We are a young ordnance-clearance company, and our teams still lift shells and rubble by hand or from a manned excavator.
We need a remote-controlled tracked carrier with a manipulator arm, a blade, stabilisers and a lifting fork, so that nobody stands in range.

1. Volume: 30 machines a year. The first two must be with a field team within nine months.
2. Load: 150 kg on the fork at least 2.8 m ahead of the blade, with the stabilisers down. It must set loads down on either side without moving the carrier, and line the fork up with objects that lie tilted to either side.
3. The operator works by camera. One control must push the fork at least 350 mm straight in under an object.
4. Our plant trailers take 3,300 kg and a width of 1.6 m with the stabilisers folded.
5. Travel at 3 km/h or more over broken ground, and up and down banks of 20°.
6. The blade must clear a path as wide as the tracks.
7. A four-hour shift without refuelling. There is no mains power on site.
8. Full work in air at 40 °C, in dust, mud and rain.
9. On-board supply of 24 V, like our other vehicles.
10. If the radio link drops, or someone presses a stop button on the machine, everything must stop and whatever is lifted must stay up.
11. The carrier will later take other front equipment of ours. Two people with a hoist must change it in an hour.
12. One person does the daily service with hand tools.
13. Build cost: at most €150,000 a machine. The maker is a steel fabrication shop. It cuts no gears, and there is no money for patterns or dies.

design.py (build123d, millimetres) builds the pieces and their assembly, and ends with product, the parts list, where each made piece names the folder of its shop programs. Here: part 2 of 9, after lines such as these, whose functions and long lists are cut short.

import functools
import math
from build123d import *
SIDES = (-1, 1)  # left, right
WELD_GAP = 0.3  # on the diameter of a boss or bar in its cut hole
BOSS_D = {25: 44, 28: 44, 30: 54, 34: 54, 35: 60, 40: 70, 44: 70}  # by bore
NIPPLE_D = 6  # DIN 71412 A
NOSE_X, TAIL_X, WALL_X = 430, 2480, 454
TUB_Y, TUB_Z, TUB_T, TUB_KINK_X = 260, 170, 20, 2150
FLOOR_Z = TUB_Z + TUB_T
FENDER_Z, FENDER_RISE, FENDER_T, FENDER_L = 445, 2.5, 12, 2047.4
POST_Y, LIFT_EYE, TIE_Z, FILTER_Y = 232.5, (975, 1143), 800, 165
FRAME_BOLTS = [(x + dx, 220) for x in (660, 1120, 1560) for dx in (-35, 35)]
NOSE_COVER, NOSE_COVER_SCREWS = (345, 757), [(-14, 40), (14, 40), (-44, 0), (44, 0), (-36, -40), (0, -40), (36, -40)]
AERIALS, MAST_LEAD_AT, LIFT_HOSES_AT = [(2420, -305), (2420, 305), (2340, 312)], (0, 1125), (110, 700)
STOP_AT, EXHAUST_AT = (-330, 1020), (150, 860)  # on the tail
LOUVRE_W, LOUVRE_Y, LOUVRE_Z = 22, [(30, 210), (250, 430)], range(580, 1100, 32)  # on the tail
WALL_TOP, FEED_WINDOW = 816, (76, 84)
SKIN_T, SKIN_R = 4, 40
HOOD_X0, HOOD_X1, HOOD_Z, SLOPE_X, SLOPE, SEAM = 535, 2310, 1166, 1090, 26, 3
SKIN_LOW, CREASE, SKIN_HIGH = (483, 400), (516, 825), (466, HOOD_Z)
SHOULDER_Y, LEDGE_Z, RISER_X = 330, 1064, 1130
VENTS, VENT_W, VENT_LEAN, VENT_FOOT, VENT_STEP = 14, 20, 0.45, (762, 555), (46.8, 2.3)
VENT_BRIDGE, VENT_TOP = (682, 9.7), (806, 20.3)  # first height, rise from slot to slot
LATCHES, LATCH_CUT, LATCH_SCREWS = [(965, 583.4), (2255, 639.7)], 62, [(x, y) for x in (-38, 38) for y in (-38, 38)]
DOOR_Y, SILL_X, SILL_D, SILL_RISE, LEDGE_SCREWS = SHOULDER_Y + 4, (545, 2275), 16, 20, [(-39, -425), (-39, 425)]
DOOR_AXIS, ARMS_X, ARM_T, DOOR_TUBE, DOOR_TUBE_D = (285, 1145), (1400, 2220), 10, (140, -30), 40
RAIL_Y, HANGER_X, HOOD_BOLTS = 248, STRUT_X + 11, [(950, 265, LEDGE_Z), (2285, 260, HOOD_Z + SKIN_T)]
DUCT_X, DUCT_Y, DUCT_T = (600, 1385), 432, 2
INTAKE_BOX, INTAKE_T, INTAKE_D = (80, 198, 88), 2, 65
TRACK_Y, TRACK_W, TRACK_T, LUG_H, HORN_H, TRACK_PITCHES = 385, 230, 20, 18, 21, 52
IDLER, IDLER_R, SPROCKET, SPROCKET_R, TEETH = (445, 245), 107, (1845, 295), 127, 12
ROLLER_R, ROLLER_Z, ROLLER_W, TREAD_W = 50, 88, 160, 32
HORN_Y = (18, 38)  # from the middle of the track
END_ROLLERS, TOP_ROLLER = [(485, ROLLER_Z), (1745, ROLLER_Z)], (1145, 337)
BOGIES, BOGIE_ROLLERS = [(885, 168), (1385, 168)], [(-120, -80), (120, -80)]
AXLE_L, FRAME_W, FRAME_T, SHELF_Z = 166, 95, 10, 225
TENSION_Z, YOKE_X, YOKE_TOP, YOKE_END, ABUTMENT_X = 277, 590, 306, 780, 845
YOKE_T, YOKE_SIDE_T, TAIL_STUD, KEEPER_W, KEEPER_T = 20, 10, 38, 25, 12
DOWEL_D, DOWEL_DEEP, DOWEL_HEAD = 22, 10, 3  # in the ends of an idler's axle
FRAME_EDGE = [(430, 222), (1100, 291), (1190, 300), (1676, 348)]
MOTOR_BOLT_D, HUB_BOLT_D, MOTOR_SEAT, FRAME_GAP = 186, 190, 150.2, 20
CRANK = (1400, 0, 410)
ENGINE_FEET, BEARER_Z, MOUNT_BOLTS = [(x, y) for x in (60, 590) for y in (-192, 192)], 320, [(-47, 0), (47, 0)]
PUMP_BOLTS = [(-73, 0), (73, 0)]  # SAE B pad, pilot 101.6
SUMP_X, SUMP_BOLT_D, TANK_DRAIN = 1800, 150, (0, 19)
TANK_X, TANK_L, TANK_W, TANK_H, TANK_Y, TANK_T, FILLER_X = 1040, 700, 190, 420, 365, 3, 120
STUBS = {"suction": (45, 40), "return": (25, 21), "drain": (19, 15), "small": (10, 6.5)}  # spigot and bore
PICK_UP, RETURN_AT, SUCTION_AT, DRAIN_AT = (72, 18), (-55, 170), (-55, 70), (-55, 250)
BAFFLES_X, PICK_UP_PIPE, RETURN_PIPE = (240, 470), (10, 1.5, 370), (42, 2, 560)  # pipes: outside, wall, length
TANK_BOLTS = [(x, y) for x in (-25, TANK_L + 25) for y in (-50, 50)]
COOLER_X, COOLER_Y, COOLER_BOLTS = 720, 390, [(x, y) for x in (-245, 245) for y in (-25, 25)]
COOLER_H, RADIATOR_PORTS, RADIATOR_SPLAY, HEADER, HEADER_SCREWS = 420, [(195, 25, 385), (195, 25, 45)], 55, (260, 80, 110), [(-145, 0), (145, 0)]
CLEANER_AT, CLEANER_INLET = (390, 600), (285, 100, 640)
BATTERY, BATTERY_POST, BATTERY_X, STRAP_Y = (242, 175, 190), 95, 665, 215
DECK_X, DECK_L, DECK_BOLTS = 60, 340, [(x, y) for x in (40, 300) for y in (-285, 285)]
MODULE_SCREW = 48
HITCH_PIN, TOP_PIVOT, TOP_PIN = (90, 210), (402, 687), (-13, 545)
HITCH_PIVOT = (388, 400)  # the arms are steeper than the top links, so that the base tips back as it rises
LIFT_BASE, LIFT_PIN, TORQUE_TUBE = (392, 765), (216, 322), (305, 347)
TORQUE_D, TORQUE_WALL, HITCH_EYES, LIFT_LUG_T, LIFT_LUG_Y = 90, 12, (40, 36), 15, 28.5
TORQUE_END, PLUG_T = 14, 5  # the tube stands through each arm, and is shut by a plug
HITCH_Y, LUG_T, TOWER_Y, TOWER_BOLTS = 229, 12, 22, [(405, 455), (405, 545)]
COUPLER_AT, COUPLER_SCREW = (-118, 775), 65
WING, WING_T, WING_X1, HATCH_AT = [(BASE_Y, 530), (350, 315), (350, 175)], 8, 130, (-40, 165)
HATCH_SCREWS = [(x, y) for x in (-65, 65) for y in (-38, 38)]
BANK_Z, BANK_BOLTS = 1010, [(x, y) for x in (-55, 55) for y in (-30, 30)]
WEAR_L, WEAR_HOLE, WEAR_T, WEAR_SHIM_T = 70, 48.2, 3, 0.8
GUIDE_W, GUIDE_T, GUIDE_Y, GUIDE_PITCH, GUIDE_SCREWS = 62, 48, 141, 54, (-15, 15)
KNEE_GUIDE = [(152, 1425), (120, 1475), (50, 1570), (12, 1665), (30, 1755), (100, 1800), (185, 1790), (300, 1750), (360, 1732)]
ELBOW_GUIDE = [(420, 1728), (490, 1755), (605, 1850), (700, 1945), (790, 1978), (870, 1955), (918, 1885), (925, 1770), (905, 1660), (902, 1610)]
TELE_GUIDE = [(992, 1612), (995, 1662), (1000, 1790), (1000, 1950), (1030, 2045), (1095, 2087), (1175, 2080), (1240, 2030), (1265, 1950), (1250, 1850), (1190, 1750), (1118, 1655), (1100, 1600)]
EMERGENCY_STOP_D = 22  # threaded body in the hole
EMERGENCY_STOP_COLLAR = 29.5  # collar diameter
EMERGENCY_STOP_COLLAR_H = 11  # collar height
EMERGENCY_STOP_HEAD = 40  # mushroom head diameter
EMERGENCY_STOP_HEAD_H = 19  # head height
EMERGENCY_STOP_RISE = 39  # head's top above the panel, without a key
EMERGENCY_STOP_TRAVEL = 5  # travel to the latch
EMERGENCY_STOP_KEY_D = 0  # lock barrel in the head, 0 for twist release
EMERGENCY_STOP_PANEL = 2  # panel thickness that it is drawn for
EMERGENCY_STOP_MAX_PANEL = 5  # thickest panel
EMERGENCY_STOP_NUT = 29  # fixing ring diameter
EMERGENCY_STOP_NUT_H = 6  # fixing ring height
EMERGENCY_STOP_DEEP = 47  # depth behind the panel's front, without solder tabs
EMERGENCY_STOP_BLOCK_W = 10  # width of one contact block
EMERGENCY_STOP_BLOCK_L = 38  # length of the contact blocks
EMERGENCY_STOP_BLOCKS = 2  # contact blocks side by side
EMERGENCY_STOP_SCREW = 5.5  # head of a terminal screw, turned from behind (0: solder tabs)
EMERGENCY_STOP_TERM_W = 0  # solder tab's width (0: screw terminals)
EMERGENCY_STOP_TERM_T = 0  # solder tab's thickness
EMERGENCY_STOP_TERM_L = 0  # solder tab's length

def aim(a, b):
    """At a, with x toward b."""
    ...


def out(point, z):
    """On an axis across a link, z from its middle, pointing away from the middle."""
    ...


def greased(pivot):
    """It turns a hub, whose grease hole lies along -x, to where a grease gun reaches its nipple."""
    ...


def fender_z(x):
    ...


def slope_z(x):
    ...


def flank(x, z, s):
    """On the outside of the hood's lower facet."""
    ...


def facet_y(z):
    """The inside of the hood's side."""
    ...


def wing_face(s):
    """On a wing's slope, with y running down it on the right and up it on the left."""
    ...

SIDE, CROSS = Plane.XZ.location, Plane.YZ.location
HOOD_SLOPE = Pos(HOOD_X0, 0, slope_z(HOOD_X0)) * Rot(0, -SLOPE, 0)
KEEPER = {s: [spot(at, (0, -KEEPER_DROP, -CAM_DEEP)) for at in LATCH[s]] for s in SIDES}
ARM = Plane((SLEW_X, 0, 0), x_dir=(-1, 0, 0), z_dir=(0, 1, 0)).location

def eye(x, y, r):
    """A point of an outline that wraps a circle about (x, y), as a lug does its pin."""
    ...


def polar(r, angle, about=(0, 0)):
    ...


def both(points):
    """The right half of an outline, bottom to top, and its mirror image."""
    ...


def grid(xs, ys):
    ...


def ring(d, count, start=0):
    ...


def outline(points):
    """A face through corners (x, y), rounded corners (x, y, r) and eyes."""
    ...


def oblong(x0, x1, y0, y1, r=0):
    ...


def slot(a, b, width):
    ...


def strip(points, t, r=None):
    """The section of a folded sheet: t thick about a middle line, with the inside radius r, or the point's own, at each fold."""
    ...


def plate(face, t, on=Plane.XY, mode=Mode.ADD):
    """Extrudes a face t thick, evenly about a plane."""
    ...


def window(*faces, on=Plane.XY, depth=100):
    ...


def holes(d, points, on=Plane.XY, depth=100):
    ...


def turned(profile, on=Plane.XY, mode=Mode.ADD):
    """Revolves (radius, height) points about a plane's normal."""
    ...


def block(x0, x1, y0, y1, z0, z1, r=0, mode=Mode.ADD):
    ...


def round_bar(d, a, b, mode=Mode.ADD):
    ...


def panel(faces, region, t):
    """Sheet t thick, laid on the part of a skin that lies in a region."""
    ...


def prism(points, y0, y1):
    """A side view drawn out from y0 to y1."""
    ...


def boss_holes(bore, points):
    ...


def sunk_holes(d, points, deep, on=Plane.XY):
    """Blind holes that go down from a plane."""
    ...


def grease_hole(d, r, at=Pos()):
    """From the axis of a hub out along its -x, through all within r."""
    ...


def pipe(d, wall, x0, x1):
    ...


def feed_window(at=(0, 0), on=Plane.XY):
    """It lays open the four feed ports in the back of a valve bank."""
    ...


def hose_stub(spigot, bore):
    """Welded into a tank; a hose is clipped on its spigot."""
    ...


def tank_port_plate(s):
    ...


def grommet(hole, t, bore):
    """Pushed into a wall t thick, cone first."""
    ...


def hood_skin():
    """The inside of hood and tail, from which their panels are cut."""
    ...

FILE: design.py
@functools.cache
def nose_skin():
    """The inside of the nose, whose cheeks carry the hood's lower facets up to the slope."""
    with BuildPart() as skin:
        plate(both([SKIN_LOW, (2 * CREASE[0] - SKIN_LOW[0] - 4, 2 * CREASE[1] - SKIN_LOW[1])]), 200, Plane.YZ.offset(NOSE_X + SKIN_T + 100))
        split(bisect_by=Plane((SLOPE_X, 0, HOOD_Z), z_dir=Vector(0, 0, -1).rotate(Axis.Y, -SLOPE)))
        fillet([e for e in skin.edges() if e.center().Z > 800 and e.center().X < HOOD_X0 + 10], SKIN_R)
    return skin.part


def band(x0, x1, lift=0.32):
    """The side view of all that stands on the fenders between x0 and x1."""
    return [(x0, fender_z(x0) + lift), (x1, fender_z(x1) + lift), (x1, HOOD_Z + 50), (x0, HOOD_Z + 50)]


def vent_slots():
    """Slanted slots, each in two lengths with a bridge between them."""
    for k in range(VENTS):
        x, z = VENT_FOOT[0] + k * VENT_STEP[0], VENT_FOOT[1] + k * VENT_STEP[1]
        bridge, top = VENT_BRIDGE[0] + k * VENT_BRIDGE[1], VENT_TOP[0] + k * VENT_TOP[1]
        for low, high in ((LATCHES[0][1] + 58 if -55 < x - LATCHES[0][0] < 75 else z, bridge - 7), (bridge + 7, top)):
            yield [(x + side * VENT_W / 2 - (h - z) * VENT_LEAN, h) for side, h in ((-1, low), (1, low), (1, high), (-1, high))]


def louvres():
    """The slots by which the cooling air leaves the tail, clear of exhaust, stop button and isolator."""
    for z, (a, b) in grid(LOUVRE_Z, [(s * a, s * b) for s in SIDES for a, b in LOUVRE_Y]):
        if not any(abs(z - h) < 50 and min(a, b) < y < max(a, b) for y, h in (EXHAUST_AT, STOP_AT, (-STOP_AT[0], STOP_AT[1]))):
            yield slot((a, z), (b, z), LOUVRE_W)


def hood_side(s, front):
    """A door runs over its crease and rounded edge onto the slope or the top. Its two sheets meet behind the vents."""
    faces = [f for f in hood_skin().faces() if f.center().X > HOOD_X0 + 1 and f.center().X < HOOD_X1 and f.center().Z > SKIN_LOW[1] + 1 and s * f.center().Y > -1]
    upper = next(f for f in faces if f.geom_type == GeomType.PLANE and CREASE[1] < f.center().Z and abs(f.center().Y) > 400)
    peak = upper.vertices().group_by(Axis.Z, tol_digits=1)[-1].sort_by(Axis.X)[0]
    seam = [(peak.X, peak.Z), (1210, 1090), (1440, fender_z(1440) + SEAM)]
    ends = band(HOOD_X0, HOOD_X1, SEAM)
    region = prism([(1200, HOOD_Z + 50), *seam, ends[0], ends[3]] if front else [(1000, HOOD_Z + 50), *seam, *ends[1:3]], s * DOOR_Y, s * 600)
    region = region.cut(*[prism(cut, s * 400, s * 600) for cut in vent_slots()]) if front else region
    latch = flank(*LATCHES[not front], s)
    with BuildPart() as piece:
        panel([f for f in faces if (f.center().Z < 1100 if front else f.center().X > SLOPE_X)], region, SKIN_T)
        window(oblong(-LATCH_CUT / 2, LATCH_CUT / 2, -LATCH_CUT / 2, LATCH_CUT / 2, 8), on=latch, depth=20)
        holes(4, LATCH_SCREWS, latch, 20)
    return piece.part


def gooseneck(*ear):
    """A door's hinge arm, which swings round the edge of the hood's top and stops under it."""
    top, low = HOOD_Z - DOOR_AXIS[1], -150
    wall = [facet_y(DOOR_AXIS[1] + y) - DOOR_AXIS[0] - 0.1 for y in (low, top)]
    plate([eye(0, 0, 19), (-19, -84, 34), *ear, (wall[0], low), (wall[1], top - 0.1, SKIN_R), (56, top - 0.1), (56, -56, 28), (top, -56, 6), (top, -4)], ARM_T)
    holes(12.1, [(0, 0)])
    holes(DOOR_TUBE_D + WELD_GAP, [DOOR_TUBE])


def duct_end(x):
    """It closes the room between a duct wall and its door."""
    low, top = fender_z(x) + SEAM, min(slope_z(x - DUCT_T / 2), HOOD_Z) - 0.2
    round_off = SKIN_R + 4 * (x < SLOPE_X)
    with BuildPart() as piece:
        plate([(DOOR_Y, low), (facet_y(low) - 0.1, low), (CREASE[0] - 0.1, CREASE[1], SKIN_R), (facet_y(top) - 0.1, top, round_off), (DOOR_Y, top)], DUCT_T, Plane.YZ.offset(x))
        split(bisect_by=Plane.ZX.offset(DUCT_Y + DUCT_T))
    return piece.part


def shoulder_screw(d, thread, long, head, high):
    """ISO 7379, with a shoulder 12 long that ends on z = 0."""
    r = (d - 0.03) / 2
    with BuildPart() as piece:
        turned([(0, -long), (thread / 2, -long), (thread / 2, 0), (r, 0), (r, 12), (head / 2, 12), (head / 2, 12 + high), (0, 12 + high)])
        window(ring(d / 2 / math.cos(math.pi / 6), 6), on=Plane.XY.offset(12 + high), depth=high)
    return piece.part


def cheek(skin, x0, x1, s):
    """The side of nose or tail, with its rounded top edge."""
    with BuildPart() as piece:
        panel([f for f in skin.faces() if s * f.center().Y > 400], prism(band(x0, x1), 0, s * 600), SKIN_T)
    return piece.part


def wing(s):
    """The shoulder over a stabiliser's bracket and a hitch arm; its front edge follows the splay."""
    top, edge = wing_face(s), Vector(WING[0]) + (Vector(WING[1]) - Vector(WING[0])).normalized() * 5.8
    with BuildPart() as piece:
        plate(strip([(s * edge.X, edge.Y), *[(s * y, z) for y, z in WING[1:]]], WING_T), WING_X1 + 230, Plane.YZ.offset(WING_X1 / 2 - 115))
        window([(-171.5, 0), (-220.4, s * 235), (-85, s * 235), (-85, s * 420), (-300, s * 420), (-300, 0)], on=top, depth=400)
        window(oblong(TOP_PIN[0] - 24, TOP_PIN[0] + 24, 0, s * 26), on=top, depth=30)
        window(oblong(HATCH_AT[0] - 50, HATCH_AT[0] + 50, s * HATCH_AT[1] - 25, s * HATCH_AT[1] + 25, 10), on=top, depth=30)
        holes(6, [(HATCH_AT[0] + x, s * HATCH_AT[1] + y) for x, y in HATCH_SCREWS], top, 30)
        holes(BOSS_D[25], [HITCH_PIN], Plane.XZ.offset(-s * WING[2][0]), 30)
    return piece.part


def guide_links(path):
    """The frames of a hose guide's links, pin to pin along its middle line."""
    line = Edge.make_spline([Vector(*p) for p in path])
    spots = [line @ (k / 400) for k in range(401)] + [line @ 1 + (line % 1) * GUIDE_PITCH / 2]
    at, links = spots[0], []
    for p in spots:
        if (p - at).length >= GUIDE_PITCH:
            links.append(aim(tuple(at), tuple(p)))
            at = (links[-1] * Pos(GUIDE_PITCH, 0)).position
    return links


KNEE, ELBOW, TELE = [guide_links(path) for path in (KNEE_GUIDE, ELBOW_GUIDE, TELE_GUIDE)]


def guide_link(inner, tapped=False):
    """A closed link. The studs of an inner link snap into the cheeks of its two outer neighbours."""
    r, cheek, long = GUIDE_T / 2, GUIDE_W / 2 - 4, GUIDE_PITCH
    pins = [(0, 0), (long, 0)]
    with BuildPart() as piece:
        plate(oblong(13, long - 13, -r, r), GUIDE_W)
        holes(GUIDE_T + 0.6, pins)
        if inner:
            plate(slot(*pins, GUIDE_T), 2 * cheek - 0.4)
            for p in pins:
                round_bar(12, (*p, -GUIDE_W / 2), (*p, GUIDE_W / 2))
        else:
            for s in SIDES:
                plate(slot(*pins, GUIDE_T), 4, Plane.XY.offset(s * (cheek + 2)))
            holes(12.2, pins)
        mouth = [(-r - 1, r), (-8, r - 4), (long + 8, r - 4), (long + r + 1, r)]
        window(mouth + [(x, -y) for x, y in mouth[::-1]], depth=2 * cheek - 8)
        if tapped:
            holes(5, [(long / 2, y) for y in GUIDE_SCREWS])
    return piece.part


def guide_bracket(wall):
    """An angle from a link's side, wall from the middle, round the outside of a hose guide."""
    top = GUIDE_Y + GUIDE_W / 2 + 2
    with BuildPart() as piece:
        plate(strip([(GUIDE_T / 2 + 10, wall), (GUIDE_T / 2 + 10, top), (-GUIDE_T / 2, top)], 4), 48, Plane.YZ)
        holes(5.5, [(0, y) for y in GUIDE_SCREWS], depth=400)
    return piece.part


def guide_screws(link):
    """The screws of an end link, on both sides of the arm."""
    return [ARM * link * out((GUIDE_PITCH / 2, y), s * (GUIDE_Y + GUIDE_W / 2 + 4)) for s in SIDES for y in GUIDE_SCREWS]


def track_line(more=0):
    """The inside of a track, round idler, end rollers and sprocket, or a line that much further out."""
    return outline([eye(*IDLER, IDLER_R + more), *[eye(*p, ROLLER_R + more) for p in END_ROLLERS], eye(*SPROCKET, SPROCKET_R + more)])


def frame_plate(tail):
    """A track frame's side, with the given rear end."""
    plate([FRAME_EDGE[0], (430, 95, 10), (455, 66, 10), (600, 68, 60), (705, 120, 60), (1590, 122, 60), (1725, 58, 30), *tail, (*FRAME_EDGE[2], 8), eye(*TOP_ROLLER, 32), FRAME_EDGE[1]], FRAME_T)
    holes(13.5, [*END_ROLLERS, TOP_ROLLER])
    boss_holes(25, BOGIES)


def sealed_wheel(side):
    """The shell of a roller or idler, from its middle outward. Its bearings, oil and face seals aren't drawn"""
    half = ROLLER_W / 2
    side = [*side, (24.1, half), (24.1, half - 10.1), (12.55, half - 10.1)]
    with BuildPart() as piece:
        turned([(x, -z) for x, z in side[::-1]] + side)
    return piece.part


def wear_sheet(wide, t, hole=WEAR_HOLE):
    with BuildPart() as piece:
        plate(oblong(-WEAR_L / 2, WEAR_L / 2, -wide / 2, wide / 2, 1), t, Plane.XY.offset(t / 2))
        holes(hole, [(0, 0)])
    return piece.part


def module(x, y, high):
    """A sealed electronics housing with two ears and a keyed socket on top."""
    with BuildPart() as piece:
        block(-x / 2, x / 2, -y / 2, y / 2, 0, high, 6)
        block(-MODULE_SCREW - 7, MODULE_SCREW + 7, -10, 10, 0, 4, 4)
        holes(4.5, [(-MODULE_SCREW, 0), (MODULE_SCREW, 0)])
        block(-18, 18, -14, 14, high, high + 8, 3)
    return piece.part


def cooler_core():
    """Foot, finned core, and the fan in its shroud on the inner side."""
    block(-258, 258, -40, 40, 0, 6)
    block(-220, 220, -35, 35, 6, COOLER_H, 5)
    window(*[oblong(-185, 185, z, z + 12) for z in range(40, 390, 24)], on=Plane.XZ.offset(35), depth=16)
    turned([(0, -75), (60, -75), (60, -62), (165, -62), (165, -75), (178, -75), (185, -35), (0, -35)], Plane(SIDE * Pos(0, 213)))
    round_bar(120, (0, 60, 213), (0, 115, 213))
    holes(9, COOLER_BOLTS)


def radiator_port(at, long=50):
    """A point on the axis of one of the radiator's two spigots."""
    return (*polar(long, RADIATOR_SPLAY, at), at[2])


def valve_bank(sections, width):
    """Slices on tie rods, each with two ports on one side and a solenoid on top; it bolts on at z = 0."""
    with BuildPart() as piece:
        block(-width / 2, width / 2, -50, 50, 0, 25)
        sunk_holes(8, BANK_BOLTS, 18, Plane.XY.offset(18))
        for k in range(sections):
            x = (k - (sections - 1) / 2) * 40
            block(x - 19, x + 19, -50, 50, 25, 85)
            round_bar(32, (x, -15, 85), (x, -15, 125))
            for z in (35, 68):
                round_bar(20, (x, 48, z), (x, 58, z))
    return piece.part


def make_emergency_stop_body():
    with BuildPart() as body:
        Cylinder(EMERGENCY_STOP_COLLAR / 2, EMERGENCY_STOP_COLLAR_H, align=(Align.CENTER, Align.CENTER, Align.MIN))
        fillet(body.edges().group_by(Axis.Z)[-1], 1.2)
        Cylinder(EMERGENCY_STOP_D / 2, EMERGENCY_STOP_MAX_PANEL + EMERGENCY_STOP_NUT_H + 2, rotation=(180, 0, 0), align=(Align.CENTER, Align.CENTER, Align.MIN))
        with Locations((0, 0, EMERGENCY_STOP_COLLAR_H)):
            Cylinder(0.41 * EMERGENCY_STOP_D + 0.15, 2 * EMERGENCY_STOP_TRAVEL + 2, mode=Mode.SUBTRACT)  # the head's stem slides here
    return body.part


def make_emergency_stop_head():
    with BuildPart() as head:
        with Locations((0, 0, EMERGENCY_STOP_RISE - EMERGENCY_STOP_HEAD_H / 2)):
            Cylinder(EMERGENCY_STOP_HEAD / 2, EMERGENCY_STOP_HEAD_H)
        fillet(head.edges().group_by(Axis.Z)[-1], 0.5 * EMERGENCY_STOP_HEAD_H)
        fillet(head.edges().group_by(Axis.Z)[0], 1.5)
        with Locations((0, 0, EMERGENCY_STOP_COLLAR_H - 0.8)):
            Cylinder(0.41 * EMERGENCY_STOP_D, EMERGENCY_STOP_RISE - EMERGENCY_STOP_COLLAR_H - 2, align=(Align.CENTER, Align.CENTER, Align.MIN))
        if EMERGENCY_STOP_KEY_D:
            with Locations((0, 0, EMERGENCY_STOP_RISE - 1)):
                Cylinder(EMERGENCY_STOP_KEY_D / 2, 5, align=(Align.CENTER, Align.CENTER, Align.MIN))
            with Locations((0, 0, EMERGENCY_STOP_RISE + 4)):
                Box(2, 0.55 * EMERGENCY_STOP_KEY_D, 6, mode=Mode.SUBTRACT)  # keyway
        else:
            with BuildSketch(Plane.XY.offset(EMERGENCY_STOP_RISE)):  # arrows that show the way to turn
                for a in (0, 120, 240):
                    SlotArc(CenterArc((0, 0), 0.19 * EMERGENCY_STOP_HEAD, a, 60), 0.035 * EMERGENCY_STOP_HEAD)
                    with Locations(Location((0.19 * EMERGENCY_STOP_HEAD * math.cos(math.radians(a)), 0.19 * EMERGENCY_STOP_HEAD * math.sin(math.radians(a)), 0), (0, 0, a + 30))):
                        RegularPolygon(0.07 * EMERGENCY_STOP_HEAD, 3)
            extrude(amount=-0.7, mode=Mode.SUBTRACT)
    return head.part


def make_emergency_stop_nut():
    with BuildPart() as nut:
        with Locations((0, 0, -EMERGENCY_STOP_PANEL - EMERGENCY_STOP_NUT_H / 2)):
            Cylinder(EMERGENCY_STOP_NUT / 2, EMERGENCY_STOP_NUT_H)
            with PolarLocations(EMERGENCY_STOP_NUT / 2, 12):
                Cylinder(0.05 * EMERGENCY_STOP_NUT, EMERGENCY_STOP_NUT_H, mode=Mode.SUBTRACT)
            Cylinder(EMERGENCY_STOP_D / 2, EMERGENCY_STOP_NUT_H, mode=Mode.SUBTRACT)
    return nut.part


def make_emergency_stop_contacts():
    top = -EMERGENCY_STOP_MAX_PANEL - EMERGENCY_STOP_NUT_H - 2
    with BuildPart() as contacts:
        with Locations((0, 0, top - 3)):
            Box(EMERGENCY_STOP_COLLAR, EMERGENCY_STOP_COLLAR, 6)  # coupling on the body's end
        fillet(contacts.edges().filter_by(Axis.Z), 2)
        with Locations((0, 0, (top - 6 - EMERGENCY_STOP_DEEP) / 2)):
            with GridLocations(EMERGENCY_STOP_BLOCK_W, 0, EMERGENCY_STOP_BLOCKS, 1):
                Box(EMERGENCY_STOP_BLOCK_W - 0.3, EMERGENCY_STOP_BLOCK_L, EMERGENCY_STOP_DEEP + top - 6)
        if EMERGENCY_STOP_SCREW:
            with GridLocations(EMERGENCY_STOP_BLOCK_W, EMERGENCY_STOP_BLOCK_L, EMERGENCY_STOP_BLOCKS, 2):
                with Locations((0, 0, 8 - EMERGENCY_STOP_DEEP)):
                    Box(4.5, 12, 4.5, mode=Mode.SUBTRACT)  # the wire goes in at the block's end
            with GridLocations(EMERGENCY_STOP_BLOCK_W, EMERGENCY_STOP_BLOCK_L - 10, EMERGENCY_STOP_BLOCKS, 2):
                with Locations((0, 0, -EMERGENCY_STOP_DEEP)):
                    Cylinder(EMERGENCY_STOP_SCREW / 2 + 0.5, 6, mode=Mode.SUBTRACT)
                with Locations((0, 0, 2.2 - EMERGENCY_STOP_DEEP)):
                    Cylinder(EMERGENCY_STOP_SCREW / 2, 2.4)  # terminal screw, sunk
                with Locations((0, 0, 1 - EMERGENCY_STOP_DEEP)):
                    Box(EMERGENCY_STOP_SCREW, 1, 1.6, mode=Mode.SUBTRACT)
        else:
            with Locations((0, 0, -EMERGENCY_STOP_DEEP - EMERGENCY_STOP_TERM_L / 2)):
                with GridLocations(EMERGENCY_STOP_BLOCK_W, EMERGENCY_STOP_BLOCK_L - 1.6 * EMERGENCY_STOP_TERM_W, EMERGENCY_STOP_BLOCKS, 2):
                    Box(EMERGENCY_STOP_TERM_W, EMERGENCY_STOP_TERM_T, EMERGENCY_STOP_TERM_L)
    return contacts.part


# ---------------------------------------------------------------- Hull
def make_tub_floor():
    # The belly plate that takes a blast
    with BuildPart() as piece:
        block(WALL_X, TUB_KINK_X, TUB_T - TUB_Y, TUB_Y - TUB_T, TUB_Z, FLOOR_Z)
        holes(10, [(BATTERY_X, s * STRAP_Y) for s in SIDES], Plane.XY.offset(TUB_Z))
        holes(120, [(SUMP_X, 0)], Plane.XY.offset(TUB_Z))
        holes(10, [(SUMP_X + x, y) for x, y in ring(SUMP_BOLT_D, 4, 45)], Plane.XY.offset(TUB_Z))
    return piece.part


def make_sump_cover():
    # It comes off to drain the tub and the engine's oil
    with BuildPart() as piece:
        round_bar(SUMP_BOLT_D + 30, (0, 0, -8), (0, 0, 0))
        holes(11, ring(SUMP_BOLT_D, 4, 45))
    return piece.part


def make_tub_slope():
    # The belly rises to the tail
    with BuildPart() as piece:
        block(0, 445, TUB_T - TUB_Y, TUB_Y - TUB_T, -TUB_T, 0)
    return piece.part


def make_tub_side():
    # It carries a track frame and the travel motor; a socket reaches the top roller's bolt through it
    with BuildPart() as piece:
        end = TAIL_X - SKIN_T
        plate([(WALL_X, TUB_Z), (TUB_KINK_X + 9, TUB_Z, 20), (end, 506), (end, fender_z(end)), (WALL_X, fender_z(WALL_X))], TUB_T, Plane.XZ)
        holes(17.5, FRAME_BOLTS, Plane.XZ)
        holes(156, [SPROCKET], Plane.XZ)
        holes(13.5, [polar(MOTOR_BOLT_D / 2, 30 + 60 * k, SPROCKET) for k in range(6)], Plane.XZ)
        holes(32, [TOP_ROLLER], Plane.XZ)
    return piece.part


def make_access_plug():
    return grommet(32, TUB_T, 0)


def make_front_wall():
    """It carries the hitch and the multi coupler."""
    with BuildPart() as piece:
        plate(both([(TUB_Y, TUB_Z), (TUB_Y, FENDER_Z + 2), (TUB_Y + 25, FENDER_Z + 2), (TUB_Y + 25, WALL_TOP)]), TUB_T, Plane.YZ)
        window(oblong(COUPLER_AT[0] - 45, COUPLER_AT[0] + 45, COUPLER_AT[1] - 20, COUPLER_AT[1] + 20, 12), on=Plane.YZ)
        holes(8, [(COUPLER_AT[0] + s * COUPLER_SCREW, COUPLER_AT[1]) for s in SIDES], Plane.YZ)
        holes(48, [LIFT_HOSES_AT], Plane.YZ)
    return piece.part


def make_wall_rib():
    # It backs the front wall's top edge against the pull of the lift cylinder
    with BuildPart() as piece:
        plate(both([(TUB_Y + 20, 0), (TUB_Y + 20, 25, 10), (100, 55, 100)]), 15, Plane.YX.offset(7.5))
    return piece.part


def make_battery_frame():
    # It keeps both batteries from sliding
    with BuildPart() as piece:
        x, y = BATTERY[0] / 2 + 0.3, BATTERY[1] + 0.3
        plate(oblong(-x - 20, x + 20, -y - 20, y + 20, 10), 10, Plane.XY.offset(5))
        window(oblong(-x, x, -y, y, 5))
    return piece.part


def make_engine_bearer():
    # A shelf for one rubber mount, which keeps it and the engine's foot 15 or more from the tub's side
    with BuildPart() as piece:
        plate(oblong(-62, 62, -35, TUB_Y - TUB_T - ENGINE_FEET[-1][1]), 15)
        holes(8, MOUNT_BOLTS)
    return piece.part


def make_fender():
    """Its edge is flush with the door above it; a strut hanger stands in its slot."""
    with BuildPart() as piece:
        plate([(4.1, TUB_Y), (FENDER_L, TUB_Y), (FENDER_L, 498), (4.1, 491)], FENDER_T)
        holes(10, [(TANK_X + x, TANK_Y + y) for x, y in TANK_BOLTS])
        holes(8, [(COOLER_X + x, COOLER_Y + y) for x, y in COOLER_BOLTS] + [(DECK_X + x, y) for x, y in DECK_BOLTS if y > 0])
        x, y = (HANGER_X - NOSE_X) / math.cos(math.radians(FENDER_RISE)), DOOR_AXIS[0] + 15
        window(oblong(x - 6.5, x + 6.5, y - 10.3, y + 10.3))
    return piece.part


def make_tail_skid():
    with BuildPart() as piece:
        plate(oblong(-100, 100, -85, 85, 20), 20)
    return piece.part


def make_lifting_post():
    """Its eye stands out through the hood."""
    with BuildPart() as piece:
        x = LIFT_EYE[0]
        plate([(x - 65, 280), (x + 65, 280), (x + 65, LEDGE_Z + 10), eye(*LIFT_EYE, 42), (x - 65, LEDGE_Z + 10)], 15, Plane.XZ)
        holes(42, [LIFT_EYE], Plane.XZ)
    return piece.part


def make_post_tie():
    # It carries both filters and the hull bank, which is fed through its window
    with BuildPart() as piece:
        plate(oblong(7.5 - POST_Y, POST_Y - 7.5, -80, 80), 8)
        holes(9, BANK_BOLTS + [(s * FILTER_Y + x, 40) for s in SIDES for x in (-22, 22)])
        feed_window()
    return piece.part


def make_latch_keeper():
    # It ends under the latch's spindle, and the cam turns down behind it
    with BuildPart() as piece:
        x, _, z = KEEPER[1][0]
        rise, top = 15 * math.tan(math.radians(FENDER_RISE)), z - fender_z(x)
        plate([(-15, -rise), (15, rise), (15, top, 8), (-15, top, 8)], 6, Plane.XZ)
    return piece.part


def make_hood_tab():
    # The hood's fixed middle is bolted down on four of these
    with BuildPart() as piece:
        plate(oblong(-50, 50, -25, 25, 3), 12, Plane.XY.offset(-6))
        holes(10, [(-25, 0)])
    return piece.part


def make_nose_ledge():
    # Screwed under the nose's rear edge; the hood's slope and the shut doors rest on it
    with BuildPart() as piece:
        plate(oblong(-50, 20, -440, 440, 5), 6, Plane.XY.offset(-3))
        holes(6, LEDGE_SCREWS)
    return piece.part


def make_hitch_tower():
    """Two of these hold a top link and a hitch arm between them."""
    with BuildPart() as piece:
        back = WALL_X - TUB_T
        plate([(back, HITCH_PIVOT[1] - 70), (back, 735), eye(*TOP_PIVOT, 30), eye(*HITCH_PIVOT, HITCH_EYES[1])], LUG_T, Plane.XZ)
        holes(25, [TOP_PIVOT, HITCH_PIVOT], Plane.XZ)
        holes(13.5, TOWER_BOLTS, Plane.XZ)
    return piece.part


def make_tower_spacer():
    """A bolt draws two towers against it."""
    with BuildPart() as piece:
        half = TOWER_Y - LUG_T / 2
        turned([(6.75, -half), (12, -half), (12, half), (6.75, half)])
    return piece.part


def make_lift_lug():
    # For the base of the lift cylinder
    with BuildPart() as piece:
        plate([(WALL_X - TUB_T, LIFT_BASE[1] - 35), (WALL_X - TUB_T, 805), eye(*LIFT_BASE, 37)], LIFT_LUG_T)
        holes(35, [LIFT_BASE])
    return piece.part


def make_nose_plate():
    with BuildPart() as piece:
        panel([f for f in nose_skin().faces() if abs(f.center().Y) < 1 and f.center().X < HOOD_X0 + 20 and f.center().Z > FENDER_Z], prism(band(NOSE_X - 10, HOOD_X0 - SEAM, -FENDER_T), -600, 600), SKIN_T)
        window(oblong(-TUB_Y - 12, TUB_Y + 12, 300, 806, 12), on=Plane.YZ.offset(NOSE_X), depth=20)
        for s in SIDES:
            window(oblong(s * NOSE_COVER[0] - 36, s * NOSE_COVER[0] + 36, NOSE_COVER[1] - 30, NOSE_COVER[1] + 30, 8), on=Plane.YZ.offset(NOSE_X), depth=20)
            holes(4, [(s * NOSE_COVER[0] + y, NOSE_COVER[1] + z) for y, z in NOSE_COVER_SCREWS], Plane.YZ.offset(NOSE_X), 20)
        holes(6.6, LEDGE_SCREWS, Plane(HOOD_SLOPE), 20)
    return piece.part


def make_nose_cheek_left():
    return cheek(nose_skin(), NOSE_X, HOOD_X0 - SEAM, -1)


def make_tail_cheek_left():
    return cheek(hood_skin(), HOOD_X1 + SEAM, TAIL_X + 10, -1)


def make_nose_cheek_right():
    return cheek(nose_skin(), NOSE_X, HOOD_X0 - SEAM, 1)


def make_tail_cheek_right():
    return cheek(hood_skin(), HOOD_X1 + SEAM, TAIL_X + 10, 1)


def make_tail_plate():
    # Louvres, exhaust outlet, stop button and isolator
    with BuildPart() as piece:
        panel([f for f in hood_skin().faces() if abs(f.center().Y) < 1 and f.center().X > SLOPE_X and f.center().Z > FENDER_Z], prism(band(HOOD_X1 + SEAM, TAIL_X + 10, -FENDER_T), -600, 600), SKIN_T)
        back = Plane.YZ.offset(TAIL_X)
        window(*louvres(), on=back, depth=20)
        holes(52, [EXHAUST_AT], back, 20)
        holes(22.3, [(s * STOP_AT[0], STOP_AT[1]) for s in SIDES], back, 20)
        holes(8.5, AERIALS, Plane.XY.offset(HOOD_Z), 20)
    return piece.part


# ---------------------------------------------------------------- Hitch
def make_torque_tube():
    # It ties both hitch arms to the lift levers
    with BuildPart() as piece:
        pipe(TORQUE_D, TORQUE_WALL, -HITCH_Y - TORQUE_END, HITCH_Y + TORQUE_END)
    return piece.part


def make_tube_plug():
    # It keeps mud and water out of the torque tube
    with BuildPart() as piece:
        round_bar(TORQUE_D - 2 * TORQUE_WALL - WELD_GAP, (0, 0, -PLUG_T), (0, 0, 0))
    return piece.part


def make_lift_lever():
    # For the rod of the lift cylinder
    with BuildPart() as piece:
        plate([eye(*LIFT_PIN, 37), eye(*TORQUE_TUBE, 61)], LIFT_LUG_T)
        holes(35, [LIFT_PIN])
        holes(TORQUE_D + WELD_GAP, [TORQUE_TUBE])
    return piece.part


def make_hitch_arm():
    # From the hull to the lower pin of the base
    with BuildPart() as piece:
        pin_end, pivot_end = eye(*HITCH_PIN, HITCH_EYES[0]), eye(*HITCH_PIVOT, HITCH_EYES[1])
        plate([pin_end, eye(*TORQUE_TUBE, 66), pivot_end, eye(*TORQUE_TUBE, 66)], 20)
        boss_holes(28, [HITCH_PIN, HITCH_PIVOT])
        holes(TORQUE_D + WELD_GAP, [TORQUE_TUBE])
        grease_hole(NIPPLE_D, HITCH_EYES[0], Pos(*HITCH_PIN) * greased("hitch pin"))
        grease_hole(NIPPLE_D, HITCH_EYES[1], Pos(*HITCH_PIVOT) * greased("hitch pivot"))
    return piece.part


# ---------------------------------------------------------------- Tracks
def make_track_shelf():
    # The web of a track frame; the idler yoke slides on its two prongs
    with BuildPart() as piece:
        plate(oblong(432, 1660, -FRAME_W, FRAME_W), 10, Plane.XZ.offset(5 - SHELF_Z))
        window(oblong(400, 620, -AXLE_L / 2 - 1, AXLE_L / 2 + 1, 30), on=Plane.XZ.offset(5 - SHELF_Z))
    return piece.part


def make_track_inner_plate():
    # It carries the travel motor
    with BuildPart() as piece:
        frame_plate([(1790, 88, 20), eye(*SPROCKET, 116)])
        holes(MOTOR_SEAT, [SPROCKET])
        holes(13.5, [polar(MOTOR_BOLT_D / 2, 30 + 60 * k, SPROCKET) for k in range(6)])
    return piece.part


def make_motor_ring():
    # It fills the gap to the tub, so that the motor's screws clamp the frame's tail to the hull and shut out the mud
    with BuildPart() as piece:
        round_bar(232, (0, 0, -FRAME_GAP), (0, 0, 0))
        holes(MOTOR_SEAT + 2, [(0, 0)])
        holes(13.5, ring(MOTOR_BOLT_D, 6, 30))
    return piece.part


def make_track_outer_plate():
    with BuildPart() as piece:
        frame_plate([(1790, 88, 20), (1822, 145, 3), (1765, 156, 60), (1712, 205, 90), (1684, 275, 90), (*FRAME_EDGE[3], 25)])
    return piece.part


def make_frame_lip():
    with BuildPart() as piece:
        plate(strip([(470, 70), (600, 72), (705, 124), (1590, 126), (1712, 68)], 6, 50), 14)
    return piece.part

def make_frame_brow():
    """The lip along a track frame's top edge."""
    with BuildPart() as piece:
        plate(oblong(4, math.dist(FRAME_EDGE[0], FRAME_EDGE[3]) - 25, -7, 7), 6, Plane.XZ.offset(4))
    return piece.part


def make_pin_guard():
    """The square pad round a bogie pin's boss."""
    with BuildPart() as piece:
        plate(oblong(-32, 32, -32, 42, 6), 8, Plane.XY.offset(4))
        boss_holes(25, [(0, 0)])
    return piece.part


def make_roller_spacer():
    with BuildPart() as piece:
        turned([(6.75, 0), (19, 0), (19, FRAME_W - AXLE_L / 2), (6.75, FRAME_W - AXLE_L / 2)])
    return piece.part


def make_spring_abutment():
    # The tensioner pushes against it
    with BuildPart() as piece:
        plate([(-FRAME_W, SHELF_Z), (FRAME_W, SHELF_Z), (FRAME_W, 328, 8), (-FRAME_W, 328, 8)], 15, Plane.ZY)
        holes(22, [(0, TENSION_Z)], Plane.ZY)
    return piece.part


def make_spring_cover():
    with BuildPart() as piece:
        x0, x1, w = 550, ABUTMENT_X + 15, FRAME_W + 2
        plate(strip([(-w, 225), (-w, 330), (w, 330), (w, 225)], 4), x1 - x0, Plane.ZY.offset(-(x0 + x1) / 2))
        window([FRAME_EDGE[0], (430, 200), (1100, 200), FRAME_EDGE[1]], depth=300)
    return piece.part


def make_yoke_keeper():
    # It holds the idler yoke down over the whole width of its side, wherever that floats, and ends on the abutment
    with BuildPart() as piece:
        plate(oblong(555, ABUTMENT_X, -KEEPER_W / 2, KEEPER_W / 2), KEEPER_T, Plane.XZ.offset(-YOKE_TOP - 0.6 - KEEPER_T / 2))
    return piece.part


def make_frame_pad():
    # Between track frame and tub
    with BuildPart() as piece:
        plate(oblong(-62, 62, -24, 24, 10), FRAME_GAP)
        holes(16, [(-35, 0), (35, 0)])
    return piece.part


def make_lashing_ring():
    with BuildPart() as piece:
        with Locations((0, -30, 12)):
            Torus(32, 7)
        plate([(-22, 0), (22, 0), (22, 8), eye(0, 12, 13), (-22, 8)], 36, Plane.YZ)
    return piece.part


def make_yoke_back():
    # The tensioner pushes on it
    with BuildPart() as piece:
        plate(oblong(-AXLE_L / 2, AXLE_L / 2, SHELF_Z + 0.3, YOKE_TOP), YOKE_T, Plane.ZY)
        holes(17.5, [(0, TENSION_Z)], Plane.ZY)
    return piece.part


def make_yoke_side():
    with BuildPart() as piece:
        plate([(385, SHELF_Z + 0.3, 8), (YOKE_END, SHELF_Z + 0.3, 4), (YOKE_END, YOKE_TOP, 4), (470, YOKE_TOP, 60), (385, 275, 15)], YOKE_SIDE_T)
        holes(DOWEL_D, [IDLER])
    return piece.part


def make_idler():
    # Its rim runs between the horns of the track, whose tips ride on its shoulders
    r, low = IDLER_R, IDLER_R - HORN_H - 0.3
    return sealed_wheel([(r, TREAD_W / 2 - 2), (r - 2, TREAD_W / 2), (low, TREAD_W / 2), (low, HORN_Y[1]), (low - 2, HORN_Y[1] + 2), (34, HORN_Y[1] + 2), (34, ROLLER_W / 2)])


def wheel_axle(bore):
    """With the collars that carry the face seals, and this bore in each end."""
    half, collar = AXLE_L / 2, ROLLER_W / 2 - 10
    end = [(12.5, collar), (24, collar), (24, half - 1), (23, half), *[(r, half - deep) for r, deep in bore]]
    with BuildPart() as piece:
        turned(end + [(x, -z) for x, z in end[::-1]])
    return piece.part


def make_axle():
    return wheel_axle([(6, 0), (6, 29), (0, 32)])


def make_idler_axle():
    # Each end has a seat for a dowel, and M12 below it
    return wheel_axle([(DOWEL_D / 2, 0), (DOWEL_D / 2, DOWEL_DEEP), (6, DOWEL_DEEP), (6, 32), (0, 35)])


def make_axle_dowel():
    # It carries the idler's load from the axle into a yoke side, and is the washer of the bolt, which only clamps
    r, low = (DOWEL_D - 0.04) / 2, 0.5 - YOKE_SIDE_T - DOWEL_DEEP
    with BuildPart() as piece:
        turned([(6.5, low), (r - 1, low), (r, low + 1), (r, 0), (15, 0), (15, DOWEL_HEAD), (6.5, DOWEL_HEAD)])
    return piece.part


def make_track_tensioner():
    # Caged spring and grease cylinder, as one solid; the grease goes in through the stud on its tail
    with BuildPart() as piece:
        long = ABUTMENT_X - YOKE_X
        turned([(0, 0), (49, 0), (49, 12), (30, 12), (30, 194), (49, 194), (49, 206), (32, 206), (32, long), (10, long), (10, long + TAIL_STUD), (0, long + TAIL_STUD)])
        with Locations(*[Plane.XY.offset(z) for z in range(25, 190, 26)]):
            Torus(38, 11)
        sunk_holes(16, [(0, 0)], 32, Plane.XY.offset(32))
        sunk_holes(10, [(0, 0)], 16, Plane.XY.offset(long + TAIL_STUD))
    return piece.part


def make_grease_valve():
    # It stands behind the spring cover, above the frame; a turn of its hexagon lets the track off
    with BuildPart() as piece:
        round_bar(10, (0, 0, -12), (0, 0, 0))
        plate(ring(19.6, 6, 30), 20, Plane.XY.offset(10))
        turned([(0, 8), (4, 8), (4, 13), (2.2, 15), (3.3, 18), (2, 21), (0, 21)], Plane.YZ.shift_origin((0, 0, 12)))
    return piece.part


def make_bogie_plate():
    # Two rollers rock about one pin
    with BuildPart() as piece:
        (xa, za), (xb, zb) = BOGIE_ROLLERS
        plate([eye(xa, za, 24), (0, -45, 80), eye(xb, zb, 24), eye(0, 0, 35)], 10)
        holes(13.5, BOGIE_ROLLERS)
        boss_holes(28, [(0, 0)])
    return piece.part


def make_travel_motor():
    # The fixed half: motor, brake and port block
    with BuildPart() as piece:
        turned([(0, -92), (60, -92), (66, -86), (66, -14), (75, -12), (75, 0), (108, 0), (108, 22), (55, 22), (55, 90), (62, 90), (62, 110), (55, 110), (55, 165), (0, 165)])
        block(-45, 45, -28, 28, -115, -92, 5)
        sunk_holes(12, ring(MOTOR_BOLT_D, 6, 30), 22, Plane.XY.offset(22))
    return piece.part


def make_travel_hub():
    """The turning half, with the planetary gear inside."""
    with BuildPart() as piece:
        seat = FRAME_W - 12.5
        turned([(55.05, 24), (85, 24), (85, seat - 20), (104, seat - 20), (104, seat), (85, seat), (85, 188), (79, 194), (70, 194), (68, 198), (0, 198), (0, 166), (55.05, 166), (55.05, 110.05), (62.05, 110.05), (62.05, 89.95), (55.05, 89.95)])
        sunk_holes(10, ring(HUB_BOLT_D, 6), 20, Plane.XY.offset(seat))
        sunk_holes(18, ring(84, 2, 60), 3, Plane.XY.offset(198))
    return piece.part


def make_sprocket():
    """The track lies on the rim, and the teeth stand between its forged links."""
    with BuildPart() as piece:
        round_bar(2 * SPROCKET_R, (0, 0, -10), (0, 0, 10))
        for k in range(TEETH):
            plate(Rot(0, 0, 360 * k / TEETH) * outline([(SPROCKET_R - 5, -20), (SPROCKET_R + 17, -8, 3), (SPROCKET_R + 17, 8, 3), (SPROCKET_R - 5, 20)]), 20)
        holes(170.4, [(0, 0)])
        holes(11, ring(HUB_BOLT_D, 6))
    return piece.part


def make_roller():
    # Its two treads run on the track's lands, outside the horns
    r, inner, half = ROLLER_R, HORN_Y[1] + 3, ROLLER_W / 2
    return sealed_wheel([(r - HORN_H - 2, inner), (r - 2, inner), (r, inner + 2), (r, half - 2), (r - 2, half)])


# ---------------------------------------------------------------- Power pack, tanks and electrics
def make_engine():
    # Bell housing, block with sump and drain plug, rocker cover, manifolds, injection pump and four feet
    with BuildPart() as piece:
        turned([(50.8, 0), (140, 0), (158, 30), (158, 90), (0, 90), (0, 14), (50.8, 14)], Plane.YZ)
        plate(both([(90, -205, 20), (120, -95), (135, -90), (135, 60), (105, 140), (105, 390, 10)]), 630, Plane.YZ.offset(405))
        block(110, 700, -80, 80, 390, 455, 25)
        round_bar(60, (250, 0, 455), (250, 0, 480))
        plate(Pos(SUMP_X - CRANK[0], 0) * outline(ring(28, 6)), 16, Plane.XY.offset(-205))
        round_bar(150, (720, 0, 0), (755, 0, 0))
        round_bar(110, (720, 0, 230), (755, 0, 230))
        for x in range(190, 640, 145):
            round_bar(45, (x, 100, 335), (x, 150, 335))
            round_bar(18, (x, -92, 390), (x, -92, 430))
        round_bar(62, (160, 150, 335), (660, 150, 335))
        block(160, 660, -150, -100, 305, 365, 20)
        block(380, 560, -175, -100, 150, 260, 10)
        for x, y in ENGINE_FEET:
            block(x - 35, x + 35, math.copysign(120, y), y + math.copysign(32, y), BEARER_Z + 40 - CRANK[2], BEARER_Z + 55 - CRANK[2], 8)
        holes(11, ENGINE_FEET, depth=120)
        sunk_holes(12, PUMP_BOLTS, 30, Plane.YZ.offset(30))
    return piece.part


def make_starter():
    with BuildPart() as piece:
        round_bar(84, (90, 177, 45), (120, 177, 45))
        round_bar(76, (120, 177, 45), (280, 177, 45))
        round_bar(50, (90, 165, 100), (200, 165, 100))
    return piece.part


def make_alternator():
    with BuildPart() as piece:
        round_bar(125, (580, -167.5, 215), (720, -167.5, 215))
        round_bar(62, (720, -167.5, 215), (755, -167.5, 215))
        block(600, 700, -130, -105, 190, 240)
    return piece.part


def make_air_cleaner():
    # On its bracket over the engine, with the pipe to the manifold. Its cap is on the right, where the element draws out above the tank
    x, z = CLEANER_AT
    with BuildPart() as piece:
        round_bar(170, (x, -190, z), (x, 140, z))
        round_bar(180, (x, 140, z), (x, 190, z))
        block(x - 40, x + 40, -60, 60, 455, z - 60)
        round_bar(INTAKE_D, CLEANER_INLET, (x, *CLEANER_INLET[1:]))
        round_bar(48, (x + 50, -130, 365), (x + 50, -130, z))
    return piece.part


def make_silencer():
    with BuildPart() as piece:
        round_bar(160, (810, -200, 400), (810, 210, 400))
        block(720, 760, -70, 70, 340, 385)
        round_bar(55, (660, 150, 335), (770, 150, 370))
        block(600, 660, 100, 200, 290, 380, mode=Mode.SUBTRACT)
    return piece.part


def make_fuel_filter():
    with BuildPart() as piece:
        round_bar(85, (290, -165, 130), (290, -165, 260))
        block(255, 325, -200, -105, 260, 290, 8)
    return piece.part


def make_pump_stack():
    # Two travel pumps with their port blocks and the outlet of their flushing valves, the brake valve on their neck, and the work pump.
    # The charge pump inside them and the shaft, whose splined end lies in the flywheel's coupling, aren't drawn
    with BuildPart() as piece:
        plate([eye(*PUMP_BOLTS[0], 16), (0, -72, 60), eye(*PUMP_BOLTS[1], 16), (0, 72, 60)], 16, Plane.YZ.offset(-8))
        round_bar(101.5, (0, 0, 0), (10, 0, 0))
        round_bar(104, (-460, 0, 0), (-16, 0, 0))
        for s, x in zip(SIDES, (-210, -345)):
            block(x + 15, x + 110, s * 70, s * 155, -25, 10, 5)
            block(x, x + 125, -85, 85, -85, 85, 15)
            block(x + 25, x + 100, -45, 45, 85, 125, 5)
        block(-168, -128, 50, 82, 85, 115, 3)
        block(-75, -25, -35, 35, 30, 90, 3)
        round_bar(32, (-50, 0, 90), (-50, 0, 130))
        block(-470, -360, -70, 70, -70, 70, 20)
        round_bar(56, (-415, 60, 40), (-415, 168, 40))
        round_bar(STUBS["suction"][0], (-415, 140, 40), (-375, 140, 40))
        holes(13.5, PUMP_BOLTS, Plane.YZ, 40)
    return piece.part


def make_tank_bottom():
    # Two folded angles and two ends make a tank of 52 litres, for fuel on the left and oil on the right
    with BuildPart() as piece:
        w = (TANK_W - TANK_T) / 2
        plate(strip([(-w - TANK_T / 2, TANK_T / 2), (w, TANK_T / 2), (w, TANK_H - TANK_T)], TANK_T), TANK_L + 80, Plane.YZ.offset(TANK_L / 2))
        window(oblong(-50, 0, 78, 200), oblong(TANK_L, TANK_L + 50, 78, 200), depth=1000)
        holes(11, TANK_BOLTS)
    return piece.part


def make_tank_end():
    with BuildPart() as piece:
        w = TANK_W / 2 - TANK_T
        plate([(-w, TANK_T), (w, TANK_T, 6), (w, TANK_H - TANK_T), (-w, TANK_H - TANK_T, 6)], TANK_T, Plane.YZ)
    return piece.part


def make_tank_front_left():
    return tank_port_plate(-1)


def make_tank_baffle():
    # Two of these check the surge in each tank and carry its pipe; air passes at the top corners, fuel or oil at the foot
    w, top = TANK_W / 2 - TANK_T, TANK_H - TANK_T
    with BuildPart() as piece:
        plate([(8 - w, TANK_T), (-30, TANK_T), (-30, 80, 10), (45, 80, 10), (45, TANK_T), (w - 8, TANK_T), (w, TANK_T + 8), (w, top - 30), (w - 30, top), (30 - w, top), (-w, top - 30),
               (-w, TANK_T + 8)], TANK_T, Plane.YZ)
        holes(PICK_UP_PIPE[0] + WELD_GAP, [PICK_UP], Plane.YZ)
        holes(RETURN_PIPE[0] + WELD_GAP, [RETURN_AT], Plane.YZ)
    return piece.part


def make_pickup_pipe():
    # It draws from the floor between the baffles, and stays covered down to 5 litres on every rated slope
    with BuildPart() as piece:
        pipe(*PICK_UP_PIPE[:2], 0, PICK_UP_PIPE[2])
    return piece.part


def make_return_pipe():
    # It slows the returning oil and lets it out under the surface, two baffles away from the suction
    with BuildPart() as piece:
        pipe(*RETURN_PIPE[:2], 0, RETURN_PIPE[2])
    return piece.part


def make_tank_top():
    with BuildPart() as piece:
        w = (TANK_W - TANK_T) / 2
        plate(strip([(-w, TANK_T), (-w, TANK_H - TANK_T / 2), (w + TANK_T / 2, TANK_H - TANK_T / 2)], TANK_T), TANK_L, Plane.YZ.offset(TANK_L / 2))
        holes(60 + WELD_GAP, [(FILLER_X, 0)], Plane.XY.offset(TANK_H), 20)
    return piece.part


def make_small_stub():
    return hose_stub(*STUBS["small"])


def make_filler():
    with BuildPart() as piece:
        turned([(27, -6), (30, -6), (30, 30), (41, 30), (41, 48), (37, 52), (0, 52), (0, 40), (27, 40)])
    return piece.part


def make_tank_drain():
    # Socket and plug as one solid
    with BuildPart() as piece:
        r = (22 - WELD_GAP) / 2
        turned([(0, -TANK_T), (r, -TANK_T), (r, 0), (14, 0), (14, 12), (0, 12)])
        plate(ring(22, 6), 8, Plane.XY.offset(16))
    return piece.part


def make_tank_front_right():
    return tank_port_plate(1)


def make_suction_stub():
    return hose_stub(*STUBS["suction"])


def make_return_stub():
    return hose_stub(*STUBS["return"])


def make_drain_stub():
    return hose_stub(*STUBS["drain"])


def make_control_deck():
    # The closed floor of the control box, which lifts off the batteries
    with BuildPart() as piece:
        plate(oblong(0, DECK_L, -305, 305, 15), 6, Plane.XY.offset(3))
        holes(9, DECK_BOLTS)
    return piece.part
